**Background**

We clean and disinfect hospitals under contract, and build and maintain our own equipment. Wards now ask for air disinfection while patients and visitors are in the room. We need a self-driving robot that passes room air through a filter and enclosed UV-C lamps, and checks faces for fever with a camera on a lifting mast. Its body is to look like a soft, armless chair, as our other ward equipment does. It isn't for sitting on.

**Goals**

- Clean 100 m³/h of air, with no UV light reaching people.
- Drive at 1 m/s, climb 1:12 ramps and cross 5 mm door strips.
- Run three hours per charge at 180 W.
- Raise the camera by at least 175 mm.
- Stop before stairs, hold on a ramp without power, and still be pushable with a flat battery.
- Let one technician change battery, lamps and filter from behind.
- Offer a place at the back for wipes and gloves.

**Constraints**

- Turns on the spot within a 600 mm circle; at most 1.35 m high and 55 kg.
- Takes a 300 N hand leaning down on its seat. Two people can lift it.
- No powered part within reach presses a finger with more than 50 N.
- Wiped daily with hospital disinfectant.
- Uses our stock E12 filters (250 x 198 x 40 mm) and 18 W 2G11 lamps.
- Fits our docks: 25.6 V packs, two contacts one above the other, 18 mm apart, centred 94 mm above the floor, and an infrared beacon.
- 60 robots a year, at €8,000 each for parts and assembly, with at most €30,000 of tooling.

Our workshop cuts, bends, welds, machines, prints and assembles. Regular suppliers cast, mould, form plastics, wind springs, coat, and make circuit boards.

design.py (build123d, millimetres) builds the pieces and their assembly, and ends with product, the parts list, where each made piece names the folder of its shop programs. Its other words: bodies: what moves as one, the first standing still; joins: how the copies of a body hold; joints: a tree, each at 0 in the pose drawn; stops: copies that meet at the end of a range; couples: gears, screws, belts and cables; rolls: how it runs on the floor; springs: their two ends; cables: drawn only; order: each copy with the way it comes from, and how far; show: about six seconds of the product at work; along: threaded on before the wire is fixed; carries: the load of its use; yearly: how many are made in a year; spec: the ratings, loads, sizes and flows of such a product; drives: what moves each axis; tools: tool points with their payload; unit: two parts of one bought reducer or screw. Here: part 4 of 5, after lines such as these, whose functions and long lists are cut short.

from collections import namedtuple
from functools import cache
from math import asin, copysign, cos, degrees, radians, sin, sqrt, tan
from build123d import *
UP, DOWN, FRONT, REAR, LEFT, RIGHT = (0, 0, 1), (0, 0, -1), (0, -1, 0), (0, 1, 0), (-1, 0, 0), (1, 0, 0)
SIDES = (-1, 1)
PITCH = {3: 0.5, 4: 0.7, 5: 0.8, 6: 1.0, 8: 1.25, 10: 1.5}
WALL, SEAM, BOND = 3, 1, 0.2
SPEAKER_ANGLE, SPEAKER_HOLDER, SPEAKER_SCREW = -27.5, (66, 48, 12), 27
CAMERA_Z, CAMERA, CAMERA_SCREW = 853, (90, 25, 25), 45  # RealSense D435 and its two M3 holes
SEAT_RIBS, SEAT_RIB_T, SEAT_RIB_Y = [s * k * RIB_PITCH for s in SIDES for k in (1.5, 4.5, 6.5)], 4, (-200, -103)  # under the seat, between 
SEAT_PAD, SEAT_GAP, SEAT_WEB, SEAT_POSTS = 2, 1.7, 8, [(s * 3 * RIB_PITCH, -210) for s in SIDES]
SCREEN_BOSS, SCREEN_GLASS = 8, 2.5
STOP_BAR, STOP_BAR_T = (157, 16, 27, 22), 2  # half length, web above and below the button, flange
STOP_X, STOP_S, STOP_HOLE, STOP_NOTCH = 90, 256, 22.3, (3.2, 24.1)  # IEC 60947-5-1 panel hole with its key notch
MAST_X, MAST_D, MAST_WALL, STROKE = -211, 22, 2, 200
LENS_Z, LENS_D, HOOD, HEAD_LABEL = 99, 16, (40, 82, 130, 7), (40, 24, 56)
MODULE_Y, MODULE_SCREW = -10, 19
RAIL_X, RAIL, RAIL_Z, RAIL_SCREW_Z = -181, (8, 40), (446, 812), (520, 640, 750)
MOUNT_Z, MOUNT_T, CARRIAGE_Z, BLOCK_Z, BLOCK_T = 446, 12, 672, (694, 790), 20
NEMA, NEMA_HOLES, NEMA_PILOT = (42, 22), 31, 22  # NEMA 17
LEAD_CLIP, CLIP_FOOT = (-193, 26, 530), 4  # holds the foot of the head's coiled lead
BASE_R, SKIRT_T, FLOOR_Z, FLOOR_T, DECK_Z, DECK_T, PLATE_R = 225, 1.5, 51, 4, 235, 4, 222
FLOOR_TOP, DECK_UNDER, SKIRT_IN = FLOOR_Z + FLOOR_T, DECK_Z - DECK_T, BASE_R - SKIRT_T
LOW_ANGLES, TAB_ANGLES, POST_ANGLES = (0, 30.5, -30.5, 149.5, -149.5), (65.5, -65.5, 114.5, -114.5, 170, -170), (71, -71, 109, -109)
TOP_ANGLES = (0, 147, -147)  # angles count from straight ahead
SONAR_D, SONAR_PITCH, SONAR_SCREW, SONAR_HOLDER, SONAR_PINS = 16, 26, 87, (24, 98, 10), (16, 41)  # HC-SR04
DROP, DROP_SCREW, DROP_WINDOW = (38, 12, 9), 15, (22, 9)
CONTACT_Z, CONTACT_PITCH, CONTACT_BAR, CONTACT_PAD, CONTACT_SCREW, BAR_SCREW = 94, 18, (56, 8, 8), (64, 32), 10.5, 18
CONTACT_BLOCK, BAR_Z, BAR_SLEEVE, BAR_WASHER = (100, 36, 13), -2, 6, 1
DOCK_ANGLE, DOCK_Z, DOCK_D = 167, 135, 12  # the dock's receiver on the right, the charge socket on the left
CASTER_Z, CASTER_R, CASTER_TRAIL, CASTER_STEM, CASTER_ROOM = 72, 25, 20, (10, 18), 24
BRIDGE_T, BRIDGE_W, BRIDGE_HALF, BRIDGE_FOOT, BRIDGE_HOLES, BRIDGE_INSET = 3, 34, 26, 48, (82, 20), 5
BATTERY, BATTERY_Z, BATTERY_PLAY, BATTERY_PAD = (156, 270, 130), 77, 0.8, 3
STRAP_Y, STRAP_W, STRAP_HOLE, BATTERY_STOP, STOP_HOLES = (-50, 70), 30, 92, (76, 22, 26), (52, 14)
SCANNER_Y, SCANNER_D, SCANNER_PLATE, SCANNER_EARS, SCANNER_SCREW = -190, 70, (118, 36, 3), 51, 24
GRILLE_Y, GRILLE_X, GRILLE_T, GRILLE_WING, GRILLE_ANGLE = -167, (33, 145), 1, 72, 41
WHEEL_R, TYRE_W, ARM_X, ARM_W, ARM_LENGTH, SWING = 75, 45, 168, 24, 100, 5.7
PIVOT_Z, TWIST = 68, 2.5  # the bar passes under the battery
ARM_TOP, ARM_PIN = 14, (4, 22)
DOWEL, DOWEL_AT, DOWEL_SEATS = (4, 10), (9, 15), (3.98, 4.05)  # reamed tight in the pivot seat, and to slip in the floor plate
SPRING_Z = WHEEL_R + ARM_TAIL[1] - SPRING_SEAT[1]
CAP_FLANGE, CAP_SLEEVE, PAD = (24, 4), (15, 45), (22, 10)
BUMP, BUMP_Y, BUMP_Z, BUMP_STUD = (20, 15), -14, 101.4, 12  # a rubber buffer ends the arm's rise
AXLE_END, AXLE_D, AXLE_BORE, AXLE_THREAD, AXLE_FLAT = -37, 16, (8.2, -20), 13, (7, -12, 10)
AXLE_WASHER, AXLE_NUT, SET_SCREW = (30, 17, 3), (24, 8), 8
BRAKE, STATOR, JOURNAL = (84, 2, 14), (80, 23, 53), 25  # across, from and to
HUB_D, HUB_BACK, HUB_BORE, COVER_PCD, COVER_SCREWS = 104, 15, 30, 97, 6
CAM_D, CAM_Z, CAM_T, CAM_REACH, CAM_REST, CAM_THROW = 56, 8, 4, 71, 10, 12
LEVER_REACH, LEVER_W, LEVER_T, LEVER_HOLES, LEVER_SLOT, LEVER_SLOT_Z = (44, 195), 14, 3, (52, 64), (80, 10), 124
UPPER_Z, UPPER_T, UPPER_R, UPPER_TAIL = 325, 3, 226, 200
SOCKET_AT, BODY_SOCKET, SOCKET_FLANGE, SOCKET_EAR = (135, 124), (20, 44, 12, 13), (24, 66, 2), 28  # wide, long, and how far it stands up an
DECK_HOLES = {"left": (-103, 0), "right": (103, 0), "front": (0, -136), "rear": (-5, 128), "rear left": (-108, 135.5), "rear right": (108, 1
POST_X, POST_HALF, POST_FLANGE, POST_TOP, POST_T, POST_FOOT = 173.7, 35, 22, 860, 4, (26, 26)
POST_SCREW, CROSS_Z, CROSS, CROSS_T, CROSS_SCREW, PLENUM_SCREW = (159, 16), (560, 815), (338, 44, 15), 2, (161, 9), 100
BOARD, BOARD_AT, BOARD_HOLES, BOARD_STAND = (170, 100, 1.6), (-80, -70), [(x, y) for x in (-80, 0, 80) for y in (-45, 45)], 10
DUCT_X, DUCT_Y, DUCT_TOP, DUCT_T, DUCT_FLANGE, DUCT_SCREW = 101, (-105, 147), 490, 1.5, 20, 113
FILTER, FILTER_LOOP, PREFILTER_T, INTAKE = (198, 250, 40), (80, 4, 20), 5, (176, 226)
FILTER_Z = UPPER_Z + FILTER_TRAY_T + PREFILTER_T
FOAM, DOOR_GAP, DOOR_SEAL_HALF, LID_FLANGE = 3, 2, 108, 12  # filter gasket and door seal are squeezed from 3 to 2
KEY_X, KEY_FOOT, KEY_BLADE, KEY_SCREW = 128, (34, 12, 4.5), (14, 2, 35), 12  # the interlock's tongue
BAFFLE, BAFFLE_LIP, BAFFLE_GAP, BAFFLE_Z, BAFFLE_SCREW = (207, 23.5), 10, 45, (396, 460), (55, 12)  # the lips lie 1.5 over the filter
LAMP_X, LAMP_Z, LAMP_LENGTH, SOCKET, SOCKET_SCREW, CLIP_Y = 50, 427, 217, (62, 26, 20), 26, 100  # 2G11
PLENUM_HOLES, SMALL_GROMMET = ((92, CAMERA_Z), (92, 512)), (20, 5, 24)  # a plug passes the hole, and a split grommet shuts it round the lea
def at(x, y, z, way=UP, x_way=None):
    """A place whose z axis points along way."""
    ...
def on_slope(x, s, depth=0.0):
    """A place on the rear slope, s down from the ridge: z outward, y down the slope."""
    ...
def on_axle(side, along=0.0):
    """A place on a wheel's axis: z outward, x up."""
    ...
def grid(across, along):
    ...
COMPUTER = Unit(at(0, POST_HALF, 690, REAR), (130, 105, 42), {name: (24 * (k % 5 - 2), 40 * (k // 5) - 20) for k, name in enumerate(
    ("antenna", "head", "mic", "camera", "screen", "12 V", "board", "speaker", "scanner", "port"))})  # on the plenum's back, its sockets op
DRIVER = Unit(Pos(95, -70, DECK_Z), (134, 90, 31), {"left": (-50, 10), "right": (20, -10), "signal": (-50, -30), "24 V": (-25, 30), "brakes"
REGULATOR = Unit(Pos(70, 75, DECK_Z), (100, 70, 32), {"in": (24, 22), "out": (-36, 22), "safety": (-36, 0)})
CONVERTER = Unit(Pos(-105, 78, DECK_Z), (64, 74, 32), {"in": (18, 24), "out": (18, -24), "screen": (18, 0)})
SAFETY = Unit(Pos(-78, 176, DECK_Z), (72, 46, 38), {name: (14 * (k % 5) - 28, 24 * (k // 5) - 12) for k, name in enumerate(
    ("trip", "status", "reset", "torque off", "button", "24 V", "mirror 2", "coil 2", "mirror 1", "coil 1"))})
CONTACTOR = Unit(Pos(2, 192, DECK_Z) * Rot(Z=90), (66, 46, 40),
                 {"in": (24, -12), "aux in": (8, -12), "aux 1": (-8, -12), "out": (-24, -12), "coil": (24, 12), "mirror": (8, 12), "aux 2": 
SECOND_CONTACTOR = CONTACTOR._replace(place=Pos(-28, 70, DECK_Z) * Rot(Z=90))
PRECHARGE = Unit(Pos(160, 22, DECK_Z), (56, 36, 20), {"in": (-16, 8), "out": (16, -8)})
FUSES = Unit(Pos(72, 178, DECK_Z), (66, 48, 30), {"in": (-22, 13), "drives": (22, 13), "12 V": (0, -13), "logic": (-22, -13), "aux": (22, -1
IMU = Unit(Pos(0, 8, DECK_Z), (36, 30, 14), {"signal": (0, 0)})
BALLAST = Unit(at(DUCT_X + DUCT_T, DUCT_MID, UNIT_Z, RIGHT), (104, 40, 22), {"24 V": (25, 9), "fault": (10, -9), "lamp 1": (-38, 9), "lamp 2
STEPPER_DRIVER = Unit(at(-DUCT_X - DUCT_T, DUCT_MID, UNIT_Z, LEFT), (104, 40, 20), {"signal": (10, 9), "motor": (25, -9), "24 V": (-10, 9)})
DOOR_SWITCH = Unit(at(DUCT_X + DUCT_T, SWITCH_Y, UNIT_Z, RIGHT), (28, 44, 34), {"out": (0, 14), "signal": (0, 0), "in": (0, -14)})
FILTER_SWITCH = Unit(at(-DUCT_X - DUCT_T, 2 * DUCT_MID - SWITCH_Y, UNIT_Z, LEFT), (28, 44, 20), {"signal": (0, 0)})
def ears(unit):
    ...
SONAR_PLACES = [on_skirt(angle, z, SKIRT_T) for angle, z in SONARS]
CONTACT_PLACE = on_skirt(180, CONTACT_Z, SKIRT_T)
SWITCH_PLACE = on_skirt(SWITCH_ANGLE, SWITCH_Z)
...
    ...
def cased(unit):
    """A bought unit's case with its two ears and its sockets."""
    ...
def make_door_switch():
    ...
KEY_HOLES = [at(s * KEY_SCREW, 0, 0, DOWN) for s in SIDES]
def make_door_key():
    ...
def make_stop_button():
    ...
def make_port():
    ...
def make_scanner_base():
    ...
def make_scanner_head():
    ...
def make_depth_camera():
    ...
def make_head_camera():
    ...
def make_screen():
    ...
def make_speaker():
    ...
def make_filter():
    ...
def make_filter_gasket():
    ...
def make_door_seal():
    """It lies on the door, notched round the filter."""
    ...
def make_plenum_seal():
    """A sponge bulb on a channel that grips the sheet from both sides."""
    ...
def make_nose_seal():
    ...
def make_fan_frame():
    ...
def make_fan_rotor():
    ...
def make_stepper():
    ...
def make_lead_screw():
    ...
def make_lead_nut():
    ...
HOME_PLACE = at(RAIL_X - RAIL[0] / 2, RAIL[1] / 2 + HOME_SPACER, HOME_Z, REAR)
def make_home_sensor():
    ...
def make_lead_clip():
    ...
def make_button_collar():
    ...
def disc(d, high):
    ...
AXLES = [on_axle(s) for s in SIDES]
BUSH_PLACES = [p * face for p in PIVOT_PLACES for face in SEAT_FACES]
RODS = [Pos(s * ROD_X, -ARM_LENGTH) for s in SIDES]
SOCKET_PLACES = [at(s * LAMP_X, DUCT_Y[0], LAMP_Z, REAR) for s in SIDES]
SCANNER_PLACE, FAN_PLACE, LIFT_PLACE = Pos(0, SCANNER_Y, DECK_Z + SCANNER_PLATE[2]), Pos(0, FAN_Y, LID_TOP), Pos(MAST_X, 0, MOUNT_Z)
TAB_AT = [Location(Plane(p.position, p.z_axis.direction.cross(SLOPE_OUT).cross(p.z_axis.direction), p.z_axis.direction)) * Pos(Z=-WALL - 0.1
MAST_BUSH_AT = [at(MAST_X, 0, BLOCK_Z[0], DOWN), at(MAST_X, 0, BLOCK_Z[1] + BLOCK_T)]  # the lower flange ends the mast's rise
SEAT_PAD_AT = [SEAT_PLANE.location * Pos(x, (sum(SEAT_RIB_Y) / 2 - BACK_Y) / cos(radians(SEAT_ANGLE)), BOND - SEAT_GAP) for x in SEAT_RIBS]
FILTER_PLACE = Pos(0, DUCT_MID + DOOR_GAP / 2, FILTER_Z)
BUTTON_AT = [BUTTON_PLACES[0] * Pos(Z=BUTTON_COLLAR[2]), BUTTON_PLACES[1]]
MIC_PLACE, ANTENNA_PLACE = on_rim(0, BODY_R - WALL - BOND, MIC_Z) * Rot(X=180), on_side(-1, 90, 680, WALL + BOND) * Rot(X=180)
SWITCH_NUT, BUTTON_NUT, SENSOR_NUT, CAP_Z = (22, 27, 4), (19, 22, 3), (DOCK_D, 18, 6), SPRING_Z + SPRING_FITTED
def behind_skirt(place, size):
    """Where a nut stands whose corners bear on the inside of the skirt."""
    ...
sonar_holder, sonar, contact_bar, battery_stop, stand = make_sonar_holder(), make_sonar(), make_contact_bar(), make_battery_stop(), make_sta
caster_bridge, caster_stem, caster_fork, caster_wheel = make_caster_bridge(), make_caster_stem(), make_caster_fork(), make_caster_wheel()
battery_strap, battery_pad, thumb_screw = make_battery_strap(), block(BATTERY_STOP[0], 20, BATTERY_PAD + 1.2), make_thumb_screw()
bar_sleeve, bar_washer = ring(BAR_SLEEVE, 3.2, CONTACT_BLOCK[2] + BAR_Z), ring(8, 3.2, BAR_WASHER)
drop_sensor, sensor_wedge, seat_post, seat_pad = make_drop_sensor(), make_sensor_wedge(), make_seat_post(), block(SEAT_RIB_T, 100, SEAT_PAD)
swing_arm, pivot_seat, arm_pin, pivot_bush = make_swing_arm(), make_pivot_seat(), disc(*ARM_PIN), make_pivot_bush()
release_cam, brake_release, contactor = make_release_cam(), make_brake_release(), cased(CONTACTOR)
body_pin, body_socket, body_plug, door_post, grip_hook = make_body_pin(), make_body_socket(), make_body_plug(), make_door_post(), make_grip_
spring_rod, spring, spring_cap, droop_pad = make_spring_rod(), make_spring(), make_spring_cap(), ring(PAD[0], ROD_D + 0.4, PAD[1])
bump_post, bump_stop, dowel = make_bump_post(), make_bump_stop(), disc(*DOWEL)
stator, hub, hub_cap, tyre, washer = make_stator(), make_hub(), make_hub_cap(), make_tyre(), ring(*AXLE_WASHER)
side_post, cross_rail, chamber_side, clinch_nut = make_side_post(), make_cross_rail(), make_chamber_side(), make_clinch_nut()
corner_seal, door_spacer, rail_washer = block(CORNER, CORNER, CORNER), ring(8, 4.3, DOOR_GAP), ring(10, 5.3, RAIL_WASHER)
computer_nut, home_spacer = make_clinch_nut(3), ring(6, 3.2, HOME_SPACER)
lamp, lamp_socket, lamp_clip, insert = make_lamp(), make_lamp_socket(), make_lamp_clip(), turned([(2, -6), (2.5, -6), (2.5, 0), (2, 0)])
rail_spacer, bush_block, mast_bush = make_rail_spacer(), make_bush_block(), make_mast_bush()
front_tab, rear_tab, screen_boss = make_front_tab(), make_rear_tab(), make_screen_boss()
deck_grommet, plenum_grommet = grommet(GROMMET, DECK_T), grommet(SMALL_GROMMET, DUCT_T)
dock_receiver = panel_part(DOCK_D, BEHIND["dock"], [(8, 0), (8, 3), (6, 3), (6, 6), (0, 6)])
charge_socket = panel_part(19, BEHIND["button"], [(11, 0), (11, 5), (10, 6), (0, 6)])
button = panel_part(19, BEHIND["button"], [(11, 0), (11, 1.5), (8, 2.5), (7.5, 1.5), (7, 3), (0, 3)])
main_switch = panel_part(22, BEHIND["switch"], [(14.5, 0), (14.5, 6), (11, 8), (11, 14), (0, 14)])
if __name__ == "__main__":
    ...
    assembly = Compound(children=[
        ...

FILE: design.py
        *[p * clinch_nut for _, p in SKIRT_NUTS],  # Skirt nut
        *[p * sonar_holder for p in SONAR_PLACES],  # Sonar holder
        *[p * Pos(Z=-SONAR_HOLDER[2]) * sonar for p in SONAR_PLACES],  # Sonar
        CONTACT_PLACE * make_contact_block(),  # Contact block-1
        *[CONTACT_PLACE * Pos(0, s * CONTACT_PITCH / 2, BAR_Z) * contact_bar for s in SIDES],  # Contact bar
        *[p * Pos(Z=-BAR_WASHER) * Rot(X=180) * bar_sleeve for p in BAR_SCREWS],  # Bar sleeve
        *[p * Pos(Z=-BAR_WASHER) * bar_washer for p in BAR_SCREWS],  # Bar washer
        DOCK_PLACE * dock_receiver,  # Dock receiver-1
        behind_skirt(DOCK_PLACE, SENSOR_NUT) * nut(*SENSOR_NUT),  # Sensor nut-1
        CHARGE_PLACE * charge_socket,  # Charge socket-1
        behind_skirt(CHARGE_PLACE, BUTTON_NUT) * nut(*BUTTON_NUT),  # Socket nut-1
        SWITCH_PLACE * main_switch,  # Main switch-1
        behind_skirt(SWITCH_PLACE, SWITCH_NUT) * nut(*SWITCH_NUT),  # Switch nut-1
        *[p * sensor_wedge for p in WEDGE_PLACES],  # Sensor wedge
        *[p * drop_sensor for p in AHEAD_PLACES + ASTERN_PLACES],  # Drop sensor
        *[p * caster_bridge for p in BRIDGE_PLACES],  # Caster bridge
        *[p * caster_stem for p in CASTER_PLACES],  # Caster stem
        *[p * caster_fork for p in CASTER_PLACES],  # Caster fork
        *[p * CASTER_AXLE * caster_wheel for p in CASTER_PLACES],  # Caster wheel
        *[p * Pos(Z=BRIDGE_T) * nut(10, 16, 8.4, 3) for p in CASTER_PLACES],  # Caster nut
        Pos(Z=FLOOR_TOP) * make_battery_tray(),  # Battery tray-1
        *[p * clinch_nut for p in TRAY_NUTS],  # Tray nut
        Pos(Z=BATTERY_Z) * make_battery(),  # Battery-1
        *[p * battery_stop for p in BATTERY_STOPS],  # Battery stop
        *[p * at(0, 0, BATTERY_STOP[2] - 10, FRONT) * battery_pad for p in BATTERY_STOPS],  # Battery pad
        *[Pos(0, y, FLOOR_TOP) * battery_strap for y in STRAP_Y],  # Battery strap

        *[p * pivot_seat for p in PIVOT_PLACES],  # Pivot seat
        *[p * Pos(Z=FLOOR_T - DOWEL[1]) * dowel for p in DOWEL_PLACES],  # Seat dowel
        at(0, ARM_LENGTH, PIVOT_Z, RIGHT, UP) * make_torsion_bar(),  # Torsion bar-1
        *[p * Pos(Z=-ARM_PIN[1] / 2) * arm_pin for p in ARM_PIN_PLACES],  # Arm pin
        *[p * pivot_bush for p in BUSH_PLACES],  # Pivot bush
        *[p * swing_arm for p in ARM_PLACES],  # Swing arm
        *[p * Pos(Z=FLOOR_TOP) * spring_rod for p in RODS],  # Spring rod
        *[p * Pos(Z=FLOOR_TOP) * droop_pad for p in RODS],  # Droop pad
        *[p * Pos(Z=SPRING_Z) * spring for p in RODS],  # Spring
        *[p * Pos(Z=CAP_Z) * spring_cap for p in RODS],  # Spring cap
        *[p * Pos(Z=CAP_Z + CAP_FLANGE[1]) * nut(10, 16, 8.4, 3) for p in RODS],  # Preload nut
        *[Pos(x, y, BUMP_Z + BUMP[1]) * bump_post for x, y in BUMPS],  # Bump post
        *[Pos(x, y, BUMP_Z) * bump_stop for x, y in BUMPS],  # Bump stop
        *[p * Pos(Z=-ARM_W - AXLE_WASHER[2]) * washer for p in AXLES],  # Axle washer
        *[p * Pos(Z=-ARM_W - AXLE_WASHER[2] - AXLE_NUT[1]) * nut(AXLE_D, *AXLE_NUT) for p in AXLES],  # Axle nut
        *[p * stator for p in AXLES],  # Stator
        *[p * release_cam for p in CAM_PLACES],  # Release cam
        *[p * Pos(Z=-LEVER_T) * brake_release for p in CAM_PLACES],  # Brake release
        *[p * hub for p in AXLES],  # Hub
        *[p * hub_cap for p in AXLES],  # Hub cap
        *[p * Pos(Z=HUB_BACK) * tyre for p in AXLES],  # Tyre

        Location() * make_left_grille(),  # Left grille-1
        Location() * make_right_grille(),  # Right grille-1
        BUTTON_PLACES[0] * make_button_collar(),  # Button collar-1
        *[p * button for p in BUTTON_AT],  # Push button
        *[p * Pos(Z=-GRILLE_T - BUTTON_NUT[2]) * nut(*BUTTON_NUT) for p in BUTTON_PLACES],  # Button nut
        PORT_PLACE * make_port(),  # Service port-1
        Pos(0, SCANNER_Y, DECK_Z) * make_scanner_plate(),  # Scanner plate-1
        SCANNER_PLACE * make_scanner_base(),  # Scanner base-1
        SCANNER_PLACE * make_scanner_head(),  # Scanner head-1
        REGULATOR.place * cased(REGULATOR),  # Regulator-1
        DRIVER.place * cased(DRIVER),  # Wheel driver-1
        CONVERTER.place * cased(CONVERTER),  # Converter-1
        SAFETY.place * cased(SAFETY),  # Safety relay-1
        *[unit.place * contactor for unit in (CONTACTOR, SECOND_CONTACTOR)],  # Contactor
        PRECHARGE.place * cased(PRECHARGE),  # Precharge unit-1
        FUSES.place * cased(FUSES),  # Fuse box-1
        IMU.place * cased(IMU),  # Inertial unit-1
        *[p * stand for p in STANDS],  # Stand-off
        Pos(*BOARD_AT, DECK_Z + BOARD_STAND) * make_control_board(),  # Control board-1
        *[Pos(x, y, DECK_Z) * deck_grommet for x, y in DECK_HOLES.values()],  # Deck grommet

        Pos(Z=UPPER_Z - UPPER_T) * make_upper_deck(),  # Upper deck-1
        *[p * body_socket for p in BODY_SOCKETS.values()],  # Body socket
        *[p * Pos(Z=-BODY_SOCKET[3]) * body_plug for p in BODY_SOCKETS.values()],  # Body plug
        *[p * door_post for p in DOOR_POST_PLACES],  # Door post
        *[p * clinch_nut for p in DOOR_POST_NUTS],  # Door post nut
        *[p * side_post for p in POST_AT],  # Side post
        *[Pos(0, POST_HALF, z) * cross_rail for z in CROSS_Z],  # Cross rail
        *[p * chamber_side for p in DUCT_PLACES],  # Chamber side
        *[p * clinch_nut for p in CLINCH_NUTS],  # Clinch nut
        at(0, DUCT_Y[0], UPPER_Z, FRONT) * make_chamber_front(),  # Chamber front-1
        *[p * corner_seal for p in CORNER_PLACES],  # Corner seal
        at(0, DOOR_FACE, UPPER_Z, FRONT) * make_chamber_door(),  # Chamber door-1
        at(0, DOOR_FACE - DUCT_T, UPPER_Z, FRONT) * make_door_seal(),  # Door seal-1
        *[p * Pos(Z=-DUCT_T - DOOR_GAP) * door_spacer for p in DOOR_SCREWS],  # Door spacer
        Pos(Z=DUCT_TOP) * make_chamber_lid(),  # Chamber lid-1
        BAFFLE_PLACES[0] * make_baffle(),  # Baffle-1
        BAFFLE_PLACES[1] * make_upper_baffle(),  # Upper baffle-1
        FILTER_PLACE * Pos(Z=UPPER_Z - FILTER_Z) * make_filter_tray(),  # Filter tray-1
        FILTER_PLACE * Pos(Z=-PREFILTER_T) * block(*FILTER[:2], PREFILTER_T),  # Prefilter-1
        FILTER_PLACE * make_filter(),  # Filter-1
        FILTER_PLACE * make_filter_gasket(),  # Filter gasket-1
        *[p * lamp_socket for p in SOCKET_PLACES],  # Lamp socket
        *[p * Pos(Z=SOCKET[2]) * lamp for p in SOCKET_PLACES],  # UV lamp
        *[Pos(s * LAMP_X, CLIP_Y, BAFFLE_Z[0]) * lamp_clip for s in SIDES],  # Lamp clip
        BALLAST.place * cased(BALLAST),  # Ballast-1
        STEPPER_DRIVER.place * cased(STEPPER_DRIVER),  # Lift driver-1
        DOOR_SWITCH.place * make_door_switch(),  # Door switch-1
        KEY_PLACE * make_door_key(),  # Door key-1
        FILTER_SWITCH.place * cased(FILTER_SWITCH),  # Filter switch-1
        *[p * clinch_nut for p in FAN_NUTS],  # Fan nut
        FAN_PLACE * make_fan_frame(),  # Fan frame-1
        FAN_PLACE * make_fan_rotor(),  # Fan rotor-1
        Location() * make_plenum(),  # Plenum-1
        Location() * make_plenum_seal(),  # Plenum seal-1
        Location() * make_nose_wall(),  # Nose wall-1
        Location() * make_nose_seal(),  # Nose seal-1
        *[Pos(x, y, UPPER_Z) * seat_post for x, y in SEAT_POSTS],  # Seat post
        *[p * grip_hook for p in HOOK_PLACES],  # Grip hook
        *[p * seat_pad for p in SEAT_PAD_AT],  # Seat pad
        COMPUTER.place * cased(COMPUTER),  # Computer-1
        *[p * computer_nut for p in COMPUTER_NUTS],  # Computer nut
        *[at(x, POST_HALF, z, REAR) * plenum_grommet for x, z in PLENUM_HOLES],  # Plenum grommet

        RAIL_PLACE * make_mast_rail(),  # Mast rail-1
        *[at(RAIL_X, 0, z, RIGHT) * rail_spacer for z in RAIL_SCREW_Z],  # Rail spacer
        *[p * Pos(Z=-RAIL_WASHER) * rail_washer for p in RAIL_BOLTS],  # Rail washer
        LIFT_PLACE * make_motor_mount(),  # Motor mount-1
        LIFT_PLACE * make_stepper(),  # Lift motor-1
        LIFT_PLACE * make_lead_screw(),  # Lead screw-1
        CARRIAGE_PLACE * make_lead_nut(),  # Lead nut-1
        CARRIAGE_PLACE * make_carriage(),  # Carriage-1
        HOME_PLACE * make_home_sensor(),  # Home sensor-1
        *[p * home_spacer for p in HOME_HOLES],  # Home spacer
        LEAD_CLIP_PLACE * make_lead_clip(),  # Lead clip-1
        *[Pos(MAST_X, 0, z) * bush_block for z in BLOCK_Z],  # Bush block
        *[p * mast_bush for p in MAST_BUSH_AT],  # Mast bush
        TUBE_PLACE * make_mast_tube(),  # Mast tube-1
        HEAD_PLACE * make_head(),  # Head-1
        HEAD_PLACE * make_head_lid(),  # Head lid-1
        HEAD_PLACE * at(0, MODULE_Y, LENS_Z, FRONT) * make_head_camera(),  # Head camera-1

        Location() * make_front_shell(),  # Front shell-1
        Location() * make_rear_shell(),  # Rear shell-1
        Location() * make_service_door(),  # Service door-1
        BEZEL_SEAM.location * make_bezel(),  # Bezel-1
        Rot(X=PANEL_LIE) * make_panel(),  # Panel-1
        Location() * make_niche(),  # Niche-1
        Location() * make_column(),  # Column-1
        CAMERA_PLACE * make_camera_holder(),  # Camera holder-1
        CAMERA_PLACE * make_depth_camera(),  # Depth camera-1
        SPEAKER_PLACE * make_speaker_holder(),  # Speaker holder-1
        SPEAKER_PLACE * Pos(Z=-SPEAKER_HOLDER[2]) * make_speaker(),  # Speaker-1
        MIC_PLACE * disc(12, 6),  # Microphone-1
        ANTENNA_PLACE * block(40, 12, 3),  # Antenna-1
        SCREEN_PLACE * make_screen(),  # Screen-1
        STOP_PLACE * make_stop_button(),  # Stop button-1
        on_slope(0, STOP_S, WALL) * make_stop_bar(),  # Stop bar-1
        STOP_PLACE * Pos(Z=-WALL - STOP_BAR_T - SWITCH_NUT[2]) * nut(*SWITCH_NUT),  # Switch nut-2
        *[p * front_tab for p in TAB_AT[::2]],  # Front tab
        *[p * rear_tab for p in TAB_AT[1::2]],  # Rear tab
        *[p * insert for p in TAB_AT],  # Bezel insert
        *[p * Pos(Z=-SCREEN_BOSS - 2) * screen_boss for p in SCREEN_BOLTS],  # Screen boss

        *[p * screw("ISO7380 M4x6") for p in SKIRT_SCREWS],  # Skirt screw
        *[p * screw("TAPPING 2.9x9.5") for p in HOLDER_SCREWS],  # Holder screw
        *[p * screw("ISO7380 M4x6") for p in BATTERY_DOOR_SCREWS],  # Hatch screw
        *[p * screw("TAPPING 2.9x16") for p in AHEAD_SCREWS],  # Front sensor screw
        *[p * screw("ISO7380 M3x12") for p in ASTERN_SCREWS],  # Rear sensor screw
        *[p * screw("TAPPING 2.9x9.5") for p in WEDGE_SCREWS],  # Wedge screw
        *[p * screw("TAPPING 2.2x6.5") for p in SONAR_SCREWS],  # Sonar screw
        *[p * screw("ISO4762 M3x16") for p in BAR_SCREWS],  # Bar screw
        *[p * screw("ISO7380 M4x6") for p in FOOT_SCREWS],  # Foot screw
        *[p * screw("ISO7380 M4x6") for p in TAB_SCREWS],  # Tab screw
        *[p * screw("ISO7380 M6x16") for p in FLOOR_BOLTS],  # Floor bolt
        *[p * screw("ISO7380 M6x16") for p in DECK_BOLTS],  # Deck bolt
        *[p * screw("ISO7380 M5x10") for p in PILLAR_BOLTS],  # Pillar bolt
        *[p * screw("ISO4762 M4x20") for p in PILLAR_SCREWS],  # Pillar screw
        *[p * screw("ISO7380 M4x8") for p in LEVER_SCREWS],  # Release screw
        *[p * screw("ISO7380 M3x6") for p in BODY_SOCKET_SCREWS],  # Body socket screw
        *[p * screw("ISO7380 M3x6") for p in HOOK_SCREWS],  # Hook screw
        *[p * screw("ISO7380 M4x8") for p in DOOR_POST_SCREWS],  # Door post screw
        *[p * screw("ISO7380 M6x16") for p in UPPER_BOLTS],  # Upper bolt
        *[p * screw("ISO7380 M6x16") for p in BUMP_BOLTS],  # Bump bolt
        *[p * screw("ISO7380 M6x12") for p in SEAT_BOLTS],  # Seat bolt
        *[p * screw("ISO7380 M4x8") for p in BRIDGE_SCREWS],  # Bridge screw
        *[p * screw("ISO7380 M4x6") for p in TRAY_SCREWS],  # Tray screw
        *[p * thumb_screw for p in BATTERY_SCREWS],  # Battery screw
        *[p * screw("ISO7380 M4x6") for p in STRAP_SCREWS],  # Strap screw
        *[p * screw("ISO7380 M3x10") for p in COVER_BOLTS],  # Cover screw
        *[p * screw("ISO4026 M6x8") for p in SET_SCREWS],  # Set screw
        *[p * screw("ISO7380 M3x6") for p in UNIT_SCREWS],  # Unit screw
        *[p * screw("ISO7380 M3x6") for p in ears(COMPUTER)],  # Computer screw
        *[p * screw("ISO7380 M3x6") for p in BOARD_SCREWS],  # Board screw
        *[p * screw("ISO7380 M3x6") for p in GRILLE_BOLTS],  # Grille screw
        *[p * screw("ISO7380 M3x8") for p in PLATE_SCREWS],  # Plate screw
        *[p * screw("ISO7380 M3x6") for p in SCANNER_SCREWS],  # Scanner screw
        *[p * screw("ISO7380 M4x8") for p in POST_BOLTS],  # Post screw
        *[p * screw("ISO7380 M4x6") for p in CROSS_BOLTS],  # Cross screw
        *[p * screw("TAPPING 3.5x6.5") for p in PLENUM_SCREWS],  # Plenum screw
        *[p * screw("TAPPING 3.5x9.5") for p in DUCT_FOOT_SCREWS],  # Chamber screw
        *[p * screw("TAPPING 3.5x6.5") for p in LID_SCREWS],  # Lid screw
        *[p * screw("ISO7380 M4x8") for p in WALL_SCREWS],  # Wall screw
        *[p * screw("ISO7380 M4x8") for p in DOOR_SCREWS],  # Door screw
        *[p * screw("TAPPING 3.5x6.5") for p in BAFFLE_SCREWS],  # Baffle screw
        *[p * screw("TAPPING 2.9x9.5") for p in SOCKET_SCREWS],  # Socket screw
        *[p * screw("TAPPING 2.9x9.5") for p in CLIP_SCREWS],  # Clip screw
        *[p * screw("TAPPING 2.9x6.5") for p in DUCT_UNIT_SCREWS],  # Ear screw
        *[p * screw("ISO7380 M3x6") for p in KEY_SCREWS],  # Key screw
        *[p * screw("ISO4762 M4x45") for p in FAN_SCREWS],  # Fan screw
        *[p * screw("ISO7380 M5x20") for p in RAIL_BOLTS],  # Rail screw
        *[p * screw("ISO7380 M4x16") for p in BLOCK_SCREWS],  # Block screw
        *[p * screw("ISO4762 M3x16") for p in MOTOR_SCREWS],  # Motor screw
        *[p * screw("ISO4762 M3x10") for p in NUT_SCREWS],  # Carriage screw
        *[p * screw("TAPPING 2.9x6.5") for p in FLAG_SCREWS],  # Flag screw
        *[p * screw("ISO7380 M3x16") for p in HOME_SCREWS],  # Home screw

        LEAD_CLIP_PLACE * Pos(Z=CLIP_FOOT) * screw("ISO7380 M3x10"),  # Lead clip screw-1
        *[p * screw("ISO4762 M4x8") for p in STOP_SCREWS],  # Stop screw
        *[p * screw("TAPPING 3.5x13") for p in TUBE_SCREWS],  # Tube screw
        *[p * screw("TAPPING 2.9x9.5") for p in HEAD_SCREWS],  # Head screw
        *[p * screw("TAPPING 2.9x9.5") for p in MODULE_SCREWS],  # Module screw
        *[p * screw("ISO7380 M4x10") for p in COLUMN_SCREWS],  # Column screw
        *[p * screw("ISO7380 M4x8") for p in SHELL_SCREWS],  # Shell screw
        *[p * screw("ISO7380 M4x8") for p in BEZEL_BOLTS],  # Bezel screw
        *[p * screw("ISO7380 M4x10") for p in HATCH_SCREWS],  # Service screw
        *[p * screw("TAPPING 2.9x9.5") for p in SCREEN_BOLTS],  # Screen screw
        *[p * screw("ISO7380 M3x6") for p in CAMERA_SCREWS],  # Camera screw
        *[p * screw("TAPPING 2.9x9.5") for p in SPEAKER_SCREWS],  # Speaker screw
    ])


# ---------------------------------------------------------------- pieces


def spot(place, x=0.0, y=0.0, z=0.0):
    return [round(v, 3) + 0.0 for v in (place * Pos(x, y, z)).position]


def threads(d, depth, places, pitch=None, male=False):
    return [{"male": male, "d": d, "pitch": pitch or PITCH[d], "from": spot(p), "to": spot(p, z=-depth)} for p in places]


def made(material, finish, *names):
    return {name: {"folder": name.lower().replace(" ", "_"), "material": material, "finish": finish} for name in names}


def standard(size, *names):
    return {name: {"bought": size, **({"finish": "zinc steel"} if size.startswith("ISO") else {})} for name in names}


def bought(what, finish, material, grams, **more):
    return {"bought": what, "finish": finish, "material": material, "grams": grams, **more}


WHITE, BLUE, BLACK, DARK, PALE = "#f2f2f0 plastic", "#24479b paint", "#1c1c1e paint", "#202022 plastic", "#d8d8d6 paint"
ALU, ALU_SHEET, STEEL_SHEET, PLATE_STEEL = "aluminium 6061-T6", "aluminium 5052-H32", "steel DC01", "mild steel S235"
CASTER = "swivel castor 50 x 22 with ball races, polyurethane wheel, M10 stem, 50 kg"
WHEEL = "sealed hub servo wheel 150 x 45, brushless motor 24 V 150 W with 4096-count encoder and spring-applied brake 3 N m, 24 V 0.5 A, with a latching hand release and its switch"
LIFT = "NEMA 17 stepper motor 22 long, 24 V 1 A, 0.09 N m, with integral Tr8x8 lead screw 250 long and its nut"
SCANNER, BLOWER = "laser scanner 5 V 2 W with its own motor", "high-pressure fan 120 x 38 with brushless motor, 24 V 36 W, 6400 rpm, 360 Pa, speed input and tacho"

PIECES = {
    **made("ABS", WHITE, "Front shell", "Rear shell", "Service door", "Column", "Bezel"),
    **made("ABS", "#24479b plastic", "Panel"),
    **made("PA12", BLUE, "Niche", "Head", "Head lid"),
    **made("PA12", DARK, "Speaker holder", "Sonar holder", "Contact block", "Camera holder", "Screen boss", "Front tab", "Rear tab", "Nose wall", "Sensor wedge"),
    **made(PLATE_STEEL, "zinc steel", "Floor plate", "Caster bridge"),
    **made(PLATE_STEEL, BLACK, "Brake release"),
    **made(STEEL_SHEET, BLACK, "Front skirt", "Rear skirt", "Battery door"),
    **made(STEEL_SHEET, PALE, "Left grille", "Right grille"),
    **made(STEEL_SHEET, "zinc steel", "Skirt tab", "Skirt bracket", "Arch post", "Battery tray", "Battery stop", "Battery strap", "Cross rail", "Stop bar", "Grip hook"),
    **made(ALU_SHEET, BLACK, "Deck", "Scanner plate"),
    **made(ALU_SHEET, "black anodised aluminium", "Chamber lid"),
    **made(ALU_SHEET, "aluminium", "Upper deck", "Side post", "Chamber side", "Chamber front", "Chamber door", "Baffle", "Upper baffle", "Plenum", "Door post", "Filter tray"),
    **made(ALU, "aluminium", "Deck spacer", "Pillar", "Bump post", "Seat post", "Swing arm", "Pivot seat", "Mast rail", "Rail spacer", "Motor mount", "Bush block"),
    **made("aluminium 6063-T6", "polished aluminium", "Mast tube"),
    **made("free-cutting steel 11SMnPb30", "blackened steel", "Spring rod", "Body pin"),
    **made("alloy steel 42CrMo4", "blackened steel", "Torsion bar"),
    **made("spring steel", "steel", "Spring"),
    **made("acetal (POM)", "white plastic", "Spring cap", "Mast bush", "Carriage"),
    **made("brass C360", "nickel", "Contact bar"),
    **made("FR4", "green plastic", "Control board"),

    "Sonar": bought("ultrasonic range sensor HC-SR04, 5 V", "aluminium", "FR4", 9, inside="black plastic"),
    "Drop sensor": bought("time-of-flight distance sensor 5 V, 1 m, with a taught switching output", DARK, "ABS", 6),
    "Dock receiver": bought("M12 infrared receiver 5 V for the dock's beacon", DARK, "PA6", 10, threads=threads(DOCK_D, 25, [Pos()], 1, True)),
    "Charge socket": bought("19 mm two-pole charge socket 32 V 10 A with a cap", DARK, "PA6", 18, threads=threads(19, 15, [Pos()], 1, True)),
    "Socket nut": bought("panel nut M19x1", "nickel", "brass C360", 3, threads=threads(19, 3, [Pos(Z=3)], 1)),
    "Bar sleeve": bought("brass spacer sleeve 6 x 3.2 x 11", "brass", "brass C360", 2),
    "Bar washer": bought("toothed conical contact washer M3, 8 x 3.2 x 1", "zinc steel", "spring steel", 0.3),
    "Main switch": bought("22 mm two-pole battery switch 32 V 40 A", DARK, "PA6", 45, threads=threads(22, 20, [Pos()], 1, True)),
    "Stop button": bought("22 mm latching emergency stop button, two NC contacts, 24 V", "#c0281e plastic", "PA6", 60, threads=threads(22, 20, [Pos()], 1, True)),
    "Switch nut": bought("panel nut M22x1", DARK, "PA6", 2, threads=threads(22, SWITCH_NUT[2], [Pos(Z=SWITCH_NUT[2])], 1)),
    "Push button": bought("19 mm push button switch 24 V 2 A", DARK, "aluminium 6061-T6", 16, threads=threads(19, 15, [Pos()], 1, True)),
    "Button collar": bought("guard collar for a 19 mm push button", PALE, ALU, 3),
    "Button nut": bought("panel nut M19x1", "nickel", "brass C360", 3, threads=threads(19, 3, [Pos(Z=3)], 1)),
    "Service port": bought("double USB panel socket 5 V, snap-in", DARK, "PA6", 10),
    "Caster stem": bought(CASTER, "zinc steel", "steel DC01", 60, threads=threads(*CASTER_STEM, [Pos(Z=CASTER_STEM[1])], male=True)),
    "Caster fork": bought(CASTER, "blackened steel", "steel DC01", 60),
    "Caster wheel": bought(CASTER, DARK, "TPU", 50),
    "Battery": bought("LiFePO4 battery pack 25.6 V 30 Ah with protection board, SMBus gauge, 30 A fuse, guarded charge ports and thermistor", "#2b2f36 plastic", "ABS", 7300),
    "Battery pad": bought("self-adhesive foam strip 76 x 20", "black rubber", "foam", 1),
    "Battery screw": bought("knurled thumb screw DIN 464 M4 x 8", "zinc steel", "free-cutting steel 11SMnPb30", 8, threads=threads(4, 8, [Pos()], male=True)),
    "Pivot bush": bought("flanged plain bush 10 x 12 x 11, sintered bronze", "bronze", "sintered bronze", 4),
    "Droop pad": bought("rubber buffer ring 22 x 10", "black rubber", "rubber NBR", 4),
    "Bump stop": bought("rubber buffer 20 x 15 with an M6 stud", "black rubber", "rubber NR", 12, threads=threads(6, BUMP_STUD, [Pos(Z=BUMP[1] + BUMP_STUD)], male=True)),
    "Stator": bought(WHEEL, "blackened steel", "steel C45", 1930, threads=threads(AXLE_D, AXLE_THREAD, [at(0, 0, AXLE_END, DOWN)], 1.5, True)),
    "Release cam": bought(WHEEL, "zinc steel", "steel C45", 70, threads=threads(4, CAM_T, CAM_HOLES)),
    "Hub": bought(WHEEL, "aluminium", "aluminium A380", 950),
    "Cover screw": bought(WHEEL, "zinc steel", "bolt steel 23MnB4", 0.7),
    "Hub cap": bought(WHEEL, "black rubber", "rubber EPDM", 3),
    "Tyre": bought(WHEEL, "black rubber", "rubber NR", 440),
    "Scanner base": bought(SCANNER, DARK, "ABS", 110, threads=threads(3, 5, seen_from(SCANNER_PLACE, [p * Pos(Z=-SCANNER_PLATE[2]) for p in SCANNER_SCREWS]))),
    "Scanner head": bought(SCANNER, DARK, "ABS", 80),
    "Computer": bought("passively cooled computer 12 V 25 W", "dark grey paint", ALU, 750),
    "Wheel driver": bought("dual servo driver 20 to 36 V, 15 A a channel, 30 A peak, with two brake outputs and two-channel safe torque off", "black paint", ALU, 420),
    "Regulator": bought("buck-boost DC-DC converter 18 to 36 V in, 24 V 6 A out, with fused outputs", "aluminium", ALU, 380),
    "Converter": bought("DC-DC converter 18 to 36 V in, 12 V 6 A out", "aluminium", ALU, 270),
    "Safety relay": bought("two-channel safety relay 24 V with manual reset, four safety contacts and a monitored feedback loop", "#e0b800 plastic", "PA6", 150),
    "Contactor": bought("two-pole DC contactor 50 A with a mirror contact, coil 24 V, with output terminals", DARK, "PA6", 190),
    "Precharge unit": bought("DC inrush limiter 36 V 30 A: 10 ohm, bridged once the load has charged", "black paint", ALU, 70),
    "Fuse box": bought("blade fuse box 32 V with 15 A, 7.5 A, 5 A and 2 A fuses and a return bar", DARK, "PA6", 90),
    "Inertial unit": bought("nine-axis inertial sensor 5 V", "dark grey paint", ALU, 25),
    "Stand-off": bought("hexagon stand-off M3 x 10, male and female", "brass", "brass C360", 2, threads=threads(3, 5, [Pos()], male=True) + threads(3, 6, [Pos(Z=BOARD_STAND)])),
    "Deck grommet": bought("grommet 22 bore for a 26 hole in 4 mm", "black rubber", "rubber EPDM", 3),
    "Body socket": bought("keyed panel socket, 36 contacts of 9 A, 32 V", DARK, "PA6", 30),
    "Body plug": bought("keyed latching plug with a side-entry hood, 36 contacts of 9 A, 32 V", DARK, "PA6", 35),
    "Plenum grommet": bought("split grommet 5 bore for a 20 hole in 1.5 mm", "black rubber", "rubber EPDM", 2),
    "Prefilter": bought("foam prefilter mat 198 x 250 x 5", "dark grey plastic", "foam", 8),
    "Filter": bought("pleated E12 air filter 198 x 250 x 40 in an ABS frame with a pull loop", "white plastic", "ABS", 380),
    "Filter gasket": bought("self-adhesive closed-cell foam tape 12 x 3", "black rubber", "foam", 4),
    "Door seal": bought("self-adhesive silicone foam sheet 3 mm", "grey rubber", "foam", 25),
    "Door spacer": bought("spacer ring 8 x 4.3 x 2", "aluminium", ALU, 0.2),
    "Corner seal": bought("silicone sealant", "grey rubber", "silicone", 0.1),
    "Plenum seal": bought("push-on edge trim for 1.5 sheet, with mastic in its channel and a sponge bulb 8 x 5", "black rubber", "foam", 60),
    "Seat pad": bought("self-adhesive rubber strip 100 x 4 x 2", "black rubber", "rubber EPDM", 1),
    "Nose seal": bought("self-adhesive closed-cell foam strip 8 x 5", "black rubber", "foam", 3),
    "UV lamp": bought("UV-C lamp 18 W, 2G11", "clear", "glass", 60),
    "Lamp socket": bought("2G11 lamp holder", "white plastic", "PBT-GF30", 25),
    "Lamp clip": bought("support clip for 2G11 lamps", "white plastic", "PTFE", 12),
    "Ballast": bought("electronic ballast 24 V for two 18 W lamps, with a lamp fault contact", "white paint", ALU, 150),
    "Lift driver": bought("stepper driver 24 V 2 A with a stall output", "black paint", ALU, 130),
    "Door switch": bought("tongue interlock switch 24 V 3 A, three positive-break contacts", "#c0281e plastic", "PA6", 70),
    "Door key": bought("tongue for the interlock", "stainless steel", "stainless steel 304", 20, threads=threads(3, KEY_FOOT[2], KEY_HOLES)),
    "Filter switch": bought("differential pressure sensor 5 V, 0 to 500 Pa, output 0.5 to 4.5 V, with its port in its foot", DARK, "PA6", 25),
    "Fan frame": bought(BLOWER, DARK, "PBT-GF30", 250),
    "Fan rotor": bought(BLOWER, DARK, "PBT-GF30", 110),
    "Lift motor": bought(LIFT, "black paint", "electrical steel M270-35A", 110, threads=threads(3, 5, [Pos(x, y) for x, y in grid(NEMA_HOLES, NEMA_HOLES)])),
    "Lead screw": bought(LIFT, "stainless steel", "stainless steel 304", 115),
    "Lead nut": bought(LIFT, "brass", "brass C360", 12),
    "Home sensor": bought("inductive proximity sensor 5 V, 4 mm", DARK, "ABS", 5),
    "Home spacer": bought("spacer ring 6 x 3.2 x 2", "aluminium", ALU, 0.1),
    "Lead clip": bought("screwed clip for a 4 mm lead", "white plastic", "PA6", 1),
    "Head camera": bought("thermal and face camera module, USB 5 V 2 W", DARK, "ABS", 35),
    "Depth camera": bought("depth camera 90 x 25 x 25, USB 5 V 3.5 W", "#101012 plastic", ALU, 72, threads=threads(3, 4, [at(s * CAMERA_SCREW / 2, 0, -CAMERA[2], DOWN) for s in SIDES])),
    "Speaker": bought("loudspeaker 8 ohm 3 W", DARK, "ABS", 40),
    "Microphone": bought("microphone module 5 V", DARK, "ABS", 2),
    "Antenna": bought("self-adhesive wireless antenna", DARK, "FR4", 3),
    "Screen": bought("13.3 inch touch screen 12 V 10 W", "#15161a plastic", "ABS", 950),

    **standard("INSERT M4x6", "Bezel insert"),
    **standard("CLINCH M3", "Computer nut"),
    **standard("CLINCH M4", "Clinch nut", "Skirt nut", "Hatch nut", "Tray nut", "Fan nut", "Door post nut"),
    **standard("ISO2338 4x10", "Seat dowel"),
    **standard("ISO2338 4x22", "Arm pin"),
    **standard("ISO4035 M12x1", "Sensor nut"),
    **standard("ISO4035 M16x1.5", "Axle nut"),
    **standard("ISO7089 M16", "Axle washer"),
    **standard("ISO7089 M5", "Rail washer"),
    **standard("ISO7040 M10", "Preload nut", "Caster nut"),
    **standard("ISO4026 M6x8", "Set screw"),
    **standard("ISO4762 M3x10", "Carriage screw"),
    **standard("ISO4762 M3x16", "Bar screw", "Motor screw"),
    **standard("ISO4762 M4x8", "Stop screw"),
    **standard("ISO4762 M4x20", "Pillar screw"),
    **standard("ISO4762 M4x45", "Fan screw"),
    **standard("ISO7380 M3x6", "Unit screw", "Board screw", "Grille screw", "Scanner screw", "Camera screw", "Computer screw", "Key screw", "Body socket screw", "Hook screw"),
    **standard("ISO7380 M3x8", "Plate screw"),
    **standard("ISO7380 M3x10", "Lead clip screw"),
    **standard("ISO7380 M3x12", "Rear sensor screw"),
    **standard("ISO7380 M3x16", "Home screw"),
    **standard("ISO7380 M4x6", "Foot screw", "Tab screw", "Tray screw", "Strap screw", "Skirt screw", "Hatch screw", "Cross screw"),
    **standard("ISO7380 M4x8", "Bridge screw", "Post screw", "Wall screw", "Door screw", "Shell screw", "Bezel screw", "Release screw", "Door post screw"),
    **standard("ISO7380 M4x10", "Column screw", "Service screw"),
    **standard("ISO7380 M4x16", "Block screw"),
    **standard("ISO7380 M5x10", "Pillar bolt"),
    **standard("ISO7380 M5x20", "Rail screw"),
    **standard("ISO7380 M6x12", "Seat bolt"),
    **standard("ISO7380 M6x16", "Floor bolt", "Deck bolt", "Upper bolt", "Bump bolt"),
    **standard("TAPPING 2.2x6.5", "Sonar screw"),
    **standard("TAPPING 2.9x6.5", "Ear screw", "Flag screw"),
    **standard("TAPPING 2.9x9.5", "Holder screw", "Socket screw", "Clip screw", "Head screw", "Module screw", "Screen screw", "Speaker screw", "Wedge screw"),
    **standard("TAPPING 2.9x16", "Front sensor screw"),
    **standard("TAPPING 3.5x6.5", "Plenum screw", "Lid screw", "Baffle screw"),
    **standard("TAPPING 3.5x9.5", "Chamber screw"),
    **standard("TAPPING 3.5x13", "Tube screw"),
}

# ---------------------------------------------------------------- bodies, joins and joints


def copies(name, count, first=1):
    return [f"{name}-{k}" for k in range(first, first + count)]


def those(name, places, keep=lambda p: True):
    """The copies of a piece whose place passes keep."""
    return [f"{name}-{k}" for k, place in enumerate(places, 1) if keep(place.position)]


def of(n, *names):
    return [f"{name}-{n}" for name in names]


HANDS, ENDS = ((1, "left", -1), (2, "right", 1)), ((1, "front", -1), (2, "rear", 1))
CASTERS = list(enumerate((f"{end} {hand}" for _, end, _ in ENDS for _, hand, _ in HANDS), 1))
BODIES = {
    "chassis": ["Floor plate-1"],
    "mast": of(1, "Carriage", "Lead nut", "Flag screw", "Mast tube", "Head", "Head lid", "Head camera")
    + copies("Carriage screw", 2) + copies("Tube screw", 2) + copies("Head screw", 4) + copies("Module screw", 2),
    "lead screw": ["Lead screw-1"],
    "scanner head": ["Scanner head-1"],
    "fan rotor": ["Fan rotor-1"],
}
JOINS = [[f"{a}-1", f"{b}-1", "glue"] for a, b in (
    ("Panel", "Front shell"), ("Camera holder", "Panel"), ("Speaker holder", "Front shell"), ("Microphone", "Front shell"), ("Niche", "Rear shell"), ("Antenna", "Rear shell"),
    ("Door seal", "Chamber door"), ("Filter gasket", "Filter"), ("Plenum seal", "Plenum"),
    ("Nose wall", "Chamber lid"), ("Nose seal", "Nose wall"), ("Stop bar", "Bezel"))]
JOINS += [[copy, "Chamber door-1", "glue"] for copy in copies("Door spacer", 4)]
JOINS += [[f"Skirt nut-{k}", holder, "press"] for k, (holder, _) in enumerate(SKIRT_NUTS, 1)]
JOINS += [[copy, holder, "press"] for name, count, holder in (("Hatch nut", 4, "Rear skirt-1"), ("Tray nut", 4, "Battery tray-1"), ("Fan nut", 4, "Chamber lid-1"),
                                                              ("Computer nut", 2, "Plenum-1")) for copy in copies(name, count)]
JOINS += [[copy, "Nose wall-1", "glue"] for copy in copies("Seat pad", len(SEAT_RIBS))]
JOINS += [["Service port-1", "Right grille-1", "snap"]]
TABS = [f"{end} tab-{n}" for n in (1, 2) for end in ("Front", "Rear")]
JOINS += [[*pair, "press"] for pair in zip(copies("Bezel insert", 4), TABS)]
JOINS += [[copy, "Bezel-1", "glue"] for copy in TABS + copies("Screen boss", 4)]
# Tabs, stop bar and speaker holder are bonded in jigs that pick up the covers' routed holes and edges; screen and depth camera locate their own holders
# Thread locker is on the axle nuts and on the axles' set screws and the floor, pillar, release and lift motor bolts; it isn't drawn
# A bead of silicone lies in the lamp chamber's fixed seams and in the plenum's corners; it isn't drawn
# The preload nuts are only run down against their springs, until the driven wheels carry 47% of the weight; the four casters hold the body level with the rest.
JOINTS = [
    {"name": "mast lift", "type": "slide", "on": "chassis", "moves": "mast", "at": spot(CARRIAGE_PLACE), "axis": UP, "range": [-STROKE, 0]},
    {"name": "lead screw", "type": "hinge", "on": "chassis", "moves": "lead screw", "at": spot(LIFT_PLACE), "axis": UP},
    {"name": "scanner", "type": "hinge", "on": "chassis", "moves": "scanner head", "at": spot(SCANNER_PLACE), "axis": UP},
    {"name": "fan", "type": "hinge", "on": "chassis", "moves": "fan rotor", "at": spot(FAN_PLACE), "axis": UP},
    # The left arm turns the torsion bar, 10 up and down at the wheel; the right arm goes with it, but for the bar's twist, at whose end one tyre has the load of both.
    {"name": "left suspension", "type": "hinge", "on": "chassis", "moves": "left arm", "at": spot(ARM_PIN_PLACES[0]), "axis": LEFT, "range": [-SWING, SWING]},
    {"name": "right suspension", "type": "hinge", "on": "left arm", "moves": "right arm", "at": spot(ARM_PIN_PLACES[1]), "axis": LEFT, "range": [-TWIST, TWIST], "flexes": "Torsion bar-1"},
]
STOPS = [{"joint": "mast lift", "at": 0, "between": ["Carriage-1", "Mast bush-1"]}, {"joint": "mast lift", "at": -STROKE, "between": ["Carriage-1", "Stop screw-1"]}]
SPRINGS = []
for n, hand, side in HANDS:
    arm, wheel, lever = f"{hand} arm", f"{hand} wheel", f"{hand} release"
    BODIES[arm] = of(n, "Swing arm", "Arm pin", "Stator", "Axle washer", "Axle nut", "Set screw")
    BODIES[wheel] = of(n, "Hub", "Hub cap", "Tyre") + copies("Cover screw", COVER_SCREWS, COVER_SCREWS * (n - 1) + 1)
    BODIES[lever] = of(n, "Release cam", "Brake release") + copies("Release screw", 2, 2 * n - 1)
    JOINS += [[*of(n, a, b), "press"] for a, b in (("Mast bush", "Bush block"), ("UV lamp", "Lamp socket"), ("Arm pin", "Swing arm"))]
    JOINS += [[f"Arm pin-{n}", "Torsion bar-1", "press"], [*of(n, "Body plug", "Body socket"), "snap"]]
    JOINS += [[copy, f"Chamber side-{n}", "glue"] for copy in copies("Corner seal", 2, 2 * n - 1)]
    for k in (2 * n - 1, 2 * n):
        JOINS += [[f"Pivot bush-{k}", f"Pivot seat-{n}", "press"], [f"Seat dowel-{k}", f"Pivot seat-{n}", "press"]]
    for nut_name, places, holder in (("Clinch nut", CLINCH_NUTS, "Chamber side"), ("Door post nut", DOOR_POST_NUTS, "Door post")):
        JOINS += [[copy, f"{holder}-{n}", "press"] for copy in those(nut_name, places, lambda p: p.X * side > 0)]
    JOINS += [[f"Droop pad-{n}", "Floor plate-1", "glue"], [*of(n, "Battery pad", "Battery stop"), "glue"]]
    JOINTS += [{"name": wheel, "type": "hinge", "on": arm, "moves": wheel, "at": spot(on_axle(side, STATOR[1])), "axis": RIGHT},
               {"name": lever, "type": "hinge", "on": arm, "moves": lever, "at": spot(CAM_PLACES[n - 1]), "axis": RIGHT, "range": [0, CAM_THROW], "holds_by": of(n, "Release cam", "Stator")}]
    STOPS += [{"joint": "left suspension", "at": at_angle, "between": of(n, "Swing arm", stop)} for at_angle, stop in ((-SWING, "Droop pad"), (SWING, "Bump stop"))]
    SPRINGS += [{"copy": f"Spring-{n}", "from": [arm, spot(RODS[n - 1], z=SPRING_Z)], "to": ["chassis", spot(RODS[n - 1], z=CAP_Z)]}]
BODIES["left arm"] += ["Torsion bar-1"]
for n, end in CASTERS:
    BODIES[f"{end} fork"], BODIES[f"{end} caster"] = of(n, "Caster fork"), of(n, "Caster wheel")
    JOINTS += [{"name": f"{end} swivel", "type": "hinge", "on": "chassis", "moves": f"{end} fork", "at": spot(CASTER_PLACES[n - 1], z=-10), "axis": UP},
               {"name": f"{end} caster", "type": "hinge", "on": f"{end} fork", "moves": f"{end} caster", "at": spot(CASTER_PLACES[n - 1] * CASTER_AXLE), "axis": RIGHT}]

# ---------------------------------------------------------------- order of assembly


def put(names, way=None, travel=30):
    names = [name if name[0] == "@" or name[-1].isdigit() else f"{name}-1" for name in ([names] if isinstance(names, str) else names)]
    return {"put": names, **({"from": [round(v, 4) + 0.0 for v in way], "travel": travel} if way else {})}


def drive_in(name, places, keep=lambda p: True, travel=20):
    """One step for each way that these screws point."""
    ways = {}
    for k, place in enumerate(places, 1):
        if keep(place.position):
            ways.setdefault(tuple(round(v, 4) for v in place.z_axis.direction), []).append(f"{name}-{k}")
    return [put(names, way, travel) for way, names in ways.items()]


def group(name, *steps):
    return {"group": name, "steps": [s for step in steps for s in (step if isinstance(step, list) else [step])]}


def outward(place, sign=1):
    return tuple(place.z_axis.direction * sign)


def near(place, reach):
    return lambda p: (p - place.position).length < reach


def wheel_steps(n, hand, side):
    out, back, mine = (side, 0, 0), (-side, 0, 0), lambda p: p.X * side > 0
    return [
        group(f"{hand} seat", put(f"Pivot seat-{n}"), put(copies("Seat dowel", 2, 2 * n - 1), DOWN, 10), drive_in("Pivot bush", BUSH_PLACES, mine)),
        group(f"{hand} wheel", put([*of(n, "Stator", "Release cam"), *BODIES[f"{hand} wheel"]]), put(f"Brake release-{n}", back), drive_in("Release screw", LEVER_SCREWS, mine)),
        group(f"{hand} drive", put(f"Swing arm-{n}"), put(f"@{hand} wheel", out, 45), put(f"Axle washer-{n}", back), put(f"Axle nut-{n}", back), drive_in("Set screw", SET_SCREWS, mine)),
        group(f"door post {n}", put(f"Door post-{n}"), drive_in("Door post nut", DOOR_POST_NUTS, mine, 8)),
        group(f"{hand} buffer", put(f"Bump post-{n}"), put(f"Bump stop-{n}", DOWN, 15)),
        group(f"stop {n}", put(f"Battery stop-{n}"), put(f"Battery pad-{n}", (0, -side, 0))),
    ]


def through_wall(name, nut_name, place):
    """A fitting goes in from outside, and its nut from inside."""
    return [put(name, outward(place), 40), put(nut_name, outward(place, -1), 40)]


def skirt_steps(name, mine, *more):
    """A skirt or the battery door, with the sonars whose place passes mine."""
    steps, fitted = [], []
    for k, place in enumerate(SONAR_PLACES, 1):
        if mine(place.position):
            steps.append(group(f"sonar {k}", put(f"Sonar holder-{k}"), put(f"Sonar-{k}", outward(place, -1)), drive_in("Sonar screw", SONAR_SCREWS, near(place, SONAR_SCREW))))
            fitted.append(put(f"@sonar {k}", outward(place, -1)))
    return [*steps, group(name.lower(), put(name), *more, fitted, drive_in("Holder screw", HOLDER_SCREWS, mine))]


def bolted(names, place, travel=30):
    """Stands one piece on the floor plate, and bolts it before the next comes."""
    return [put(names, UP, travel), *drive_in("Floor bolt", FLOOR_BOLTS, near(Pos(place.position.X, place.position.Y, FLOOR_Z), 5))]


def grille_steps(n, hand):
    port = [put("Service port", FRONT)] if hand == "right" else []
    collar = [put("Button collar", FRONT)] if hand == "left" else []
    return group(f"{hand} grille", put(f"{hand.title()} grille"), collar, put(f"Push button-{n}", FRONT), put(f"Button nut-{n}", REAR), port)


def side_steps(n, hand, side):
    units = ["Ballast", "Door switch"] if side > 0 else ["Lift driver", "Filter switch"]
    mine = lambda p: p.X * side > 0
    return group(f"{hand} side", put(f"Chamber side-{n}"), drive_in("Clinch nut", CLINCH_NUTS, mine, 8), put(copies("Corner seal", 2, 2 * n - 1), UP),
                 put(units, (side, 0, 0)), drive_in("Ear screw", DUCT_UNIT_SCREWS, mine))


def with_nuts(name, count, first=1):
    return [f"@{copy.lower()}" for copy in copies(name, count, first)]


ORDER = group(
    "robot",
    *[wheel_steps(*hand) for hand in HANDS],
    group("axle", put("Torsion bar"), [put(f"@{hand} {what}", (side, 0, 0), 70) for what in ("seat", "drive") for _, hand, side in HANDS], put(copies("Arm pin", 2), UP)),
    *[group(copy.lower(), put(copy), [put(f"Skirt nut-{k}", outward(place), 8) for k, (holder, place) in enumerate(SKIRT_NUTS, 1) if holder == copy])
      for copy in dict(SKIRT_NUTS)],
    group("contacts", put("Contact block"), put(copies("Contact bar", 2), REAR), put(copies("Bar sleeve", 4), FRONT), put(copies("Bar washer", 4), FRONT), drive_in("Bar screw", BAR_SCREWS)),
    skirt_steps("Front skirt", lambda p: p.Y < 0),
    skirt_steps("Rear skirt", lambda p: p.Y > 0 and abs(p.X) > BATTERY[0] / 2, drive_in("Hatch nut", BATTERY_DOOR_NUTS, travel=8),
                through_wall("Main switch", "Switch nut-1", SWITCH_PLACE)),
    skirt_steps("Battery door", lambda p: p.Y > 0 and abs(p.X) < BATTERY[0] / 2, put("@contacts", FRONT),
                through_wall("Dock receiver", "Sensor nut", DOCK_PLACE), through_wall("Charge socket", "Socket nut", CHARGE_PLACE)),
    *[grille_steps(n, hand) for n, hand, _ in HANDS],
    group("tray", put("Battery tray"), drive_in("Tray nut", TRAY_NUTS, travel=25)),
    *[group(f"drop sensor {k}", put(f"Sensor wedge-{k}"), put(f"Drop sensor-{k}", outward(place)), drive_in("Front sensor screw", AHEAD_SCREWS, near(place, DROP[0])))
      for k, place in enumerate(AHEAD_PLACES, 1)],
    group("scanner", put("Scanner plate"), put(["Scanner base", "Scanner head"], UP), drive_in("Scanner screw", SCANNER_SCREWS)),
    group("deck", put("Deck"), put(copies("Deck grommet", len(DECK_HOLES)), UP), put(with_nuts("Skirt tab", len(TOP_ANGLES), len(TAB_ANGLES) + 1), DOWN), drive_in("Tab screw", TAB_SCREWS),
          put(["@left buffer", "@right buffer"], DOWN), drive_in("Bump bolt", BUMP_BOLTS),
          put(copies("Body pin", 4), UP), drive_in("Pillar bolt", PILLAR_BOLTS), put("@scanner", UP), drive_in("Plate screw", PLATE_SCREWS),
          put(["Wheel driver", "Regulator", "Converter", "Safety relay", *copies("Contactor", 2), "Precharge unit", "Fuse box", "Inertial unit"], UP, 50),
          drive_in("Unit screw", UNIT_SCREWS), put(copies("Stand-off", len(STANDS)), UP), put("Control board", UP), drive_in("Board screw", BOARD_SCREWS)),
    *[side_steps(*hand) for hand in HANDS],
    group("lower baffle", put("Baffle-1"), put(copies("Lamp clip", 2), UP), drive_in("Clip screw", CLIP_SCREWS)),
    group("lamp wall", put("Chamber front"), put(copies("Lamp socket", 2), REAR), drive_in("Socket screw", SOCKET_SCREWS)),
    group("lid", put("Chamber lid"), drive_in("Fan nut", FAN_NUTS, travel=15), put(["Fan frame", "Fan rotor"], UP), drive_in("Fan screw", FAN_SCREWS, travel=50),
          put("Nose wall", UP), put(["Nose seal", *copies("Seat pad", len(SEAT_RIBS))], UP)),
    group("door", put("Chamber door"), put(["Door seal", "Door key", *copies("Door spacer", 4)], FRONT), drive_in("Key screw", KEY_SCREWS)),
    group("filter", put("Filter"), put("Filter gasket", UP, 45)),
    group("filters", put("Filter tray"), put("Prefilter", UP), put("@filter", UP)),
    group("carriage", put("Carriage"), drive_in("Flag screw", FLAG_SCREWS)),
    *[group(f"guide {n}", put(f"Bush block-{n}"), put(f"Mast bush-{n}", outward(place))) for n, place in enumerate(MAST_BUSH_AT, 1)],
    group("lift", put("Mast rail"), put("Motor mount", LEFT), drive_in("Block screw", BLOCK_SCREWS, lambda p: p.Z < CARRIAGE_Z),
          put(["Lift motor", "Lead screw", "Lead nut"], DOWN, 260), drive_in("Motor screw", MOTOR_SCREWS), drive_in("Stop screw", STOP_SCREWS),
          put("@carriage", UP, 150), drive_in("Carriage screw", NUT_SCREWS),
          put("@guide 1", UP, 130), put("@guide 2", UP), drive_in("Block screw", BLOCK_SCREWS, lambda p: p.Z > CARRIAGE_Z), put("Mast tube", UP, 140),
          put("Tube screw-1", REAR), put(copies("Home spacer", 2), REAR), put("Home sensor", REAR), drive_in("Home screw", HOME_SCREWS),
          put("Lead clip", REAR), put("Lead clip screw", REAR),
          put(copies("Rail spacer", 3), RIGHT), put("Side post-1", RIGHT), put(copies("Rail washer", 3), RIGHT), drive_in("Rail screw", RAIL_BOLTS, travel=25)),
    group("plenum", put("Plenum"), drive_in("Computer nut", COMPUTER_NUTS, travel=8), put("Plenum seal", FRONT)),
    group("upper", put("Upper deck"), put(copies("Pillar", 4), DOWN), drive_in("Upper bolt", UPPER_BOLTS),
          put(copies("Body socket", 2), UP), drive_in("Body socket screw", BODY_SOCKET_SCREWS), put([f"@drop sensor {k}" for k in (1, 2, 3)], DOWN), drive_in("Wedge screw", WEDGE_SCREWS),
          put(copies("Grip hook", 2), UP), drive_in("Hook screw", HOOK_SCREWS),
          put(copies("Seat post", 2), UP), drive_in("Seat bolt", SEAT_BOLTS, lambda p: p.Z < UPPER_Z), put(["@left side", "@right side"], UP), drive_in("Chamber screw", DUCT_FOOT_SCREWS),
          put("@lower baffle", REAR, 220), put("Upper baffle", UP, 70), drive_in("Baffle screw", BAFFLE_SCREWS), put("@lamp wall", FRONT), drive_in("Wall screw", WALL_SCREWS),
          put(["@door post 1", "@door post 2"], UP), drive_in("Door post screw", DOOR_POST_SCREWS, lambda p: p.Z < UPPER_Z),
          put("@lid", UP), drive_in("Lid screw", LID_SCREWS), drive_in("Door post screw", DOOR_POST_SCREWS, lambda p: p.Z > UPPER_Z),
          drive_in("Seat bolt", SEAT_BOLTS, lambda p: p.Z > UPPER_Z), put("@lift", LEFT, 60), put("Side post-2", RIGHT, 60), drive_in("Post screw", POST_BOLTS),
          put(copies("Cross rail", 2), REAR), drive_in("Cross screw", CROSS_BOLTS), put("@plenum", UP, 400), drive_in("Plenum screw", PLENUM_SCREWS),
          put(["Computer", *copies("Plenum grommet", 2)], REAR), drive_in("Computer screw", ears(COMPUTER))),
    group("camera", put("Camera holder"), put("Depth camera", FRONT), drive_in("Camera screw", CAMERA_SCREWS)),
    group("panel", put("Panel"), put("@camera", REAR)),
    group("speaker", put("Speaker holder"), put("Speaker", outward(SPEAKER_PLACE, -1)), drive_in("Speaker screw", SPEAKER_SCREWS)),
    group("front shell", put("Front shell"), put("@panel", FRONT, 220), put("@speaker", outward(SPEAKER_PLACE, -1)), put("Microphone", REAR)),
    group("rear shell", put("Rear shell"), put("Niche", FRONT, 120), put("Antenna", outward(ANTENNA_PLACE))),
    *[group(tab.lower(), put(tab), put(f"Bezel insert-{k}", outward(place))) for k, (tab, place) in enumerate(zip(TABS, TAB_AT), 1)],
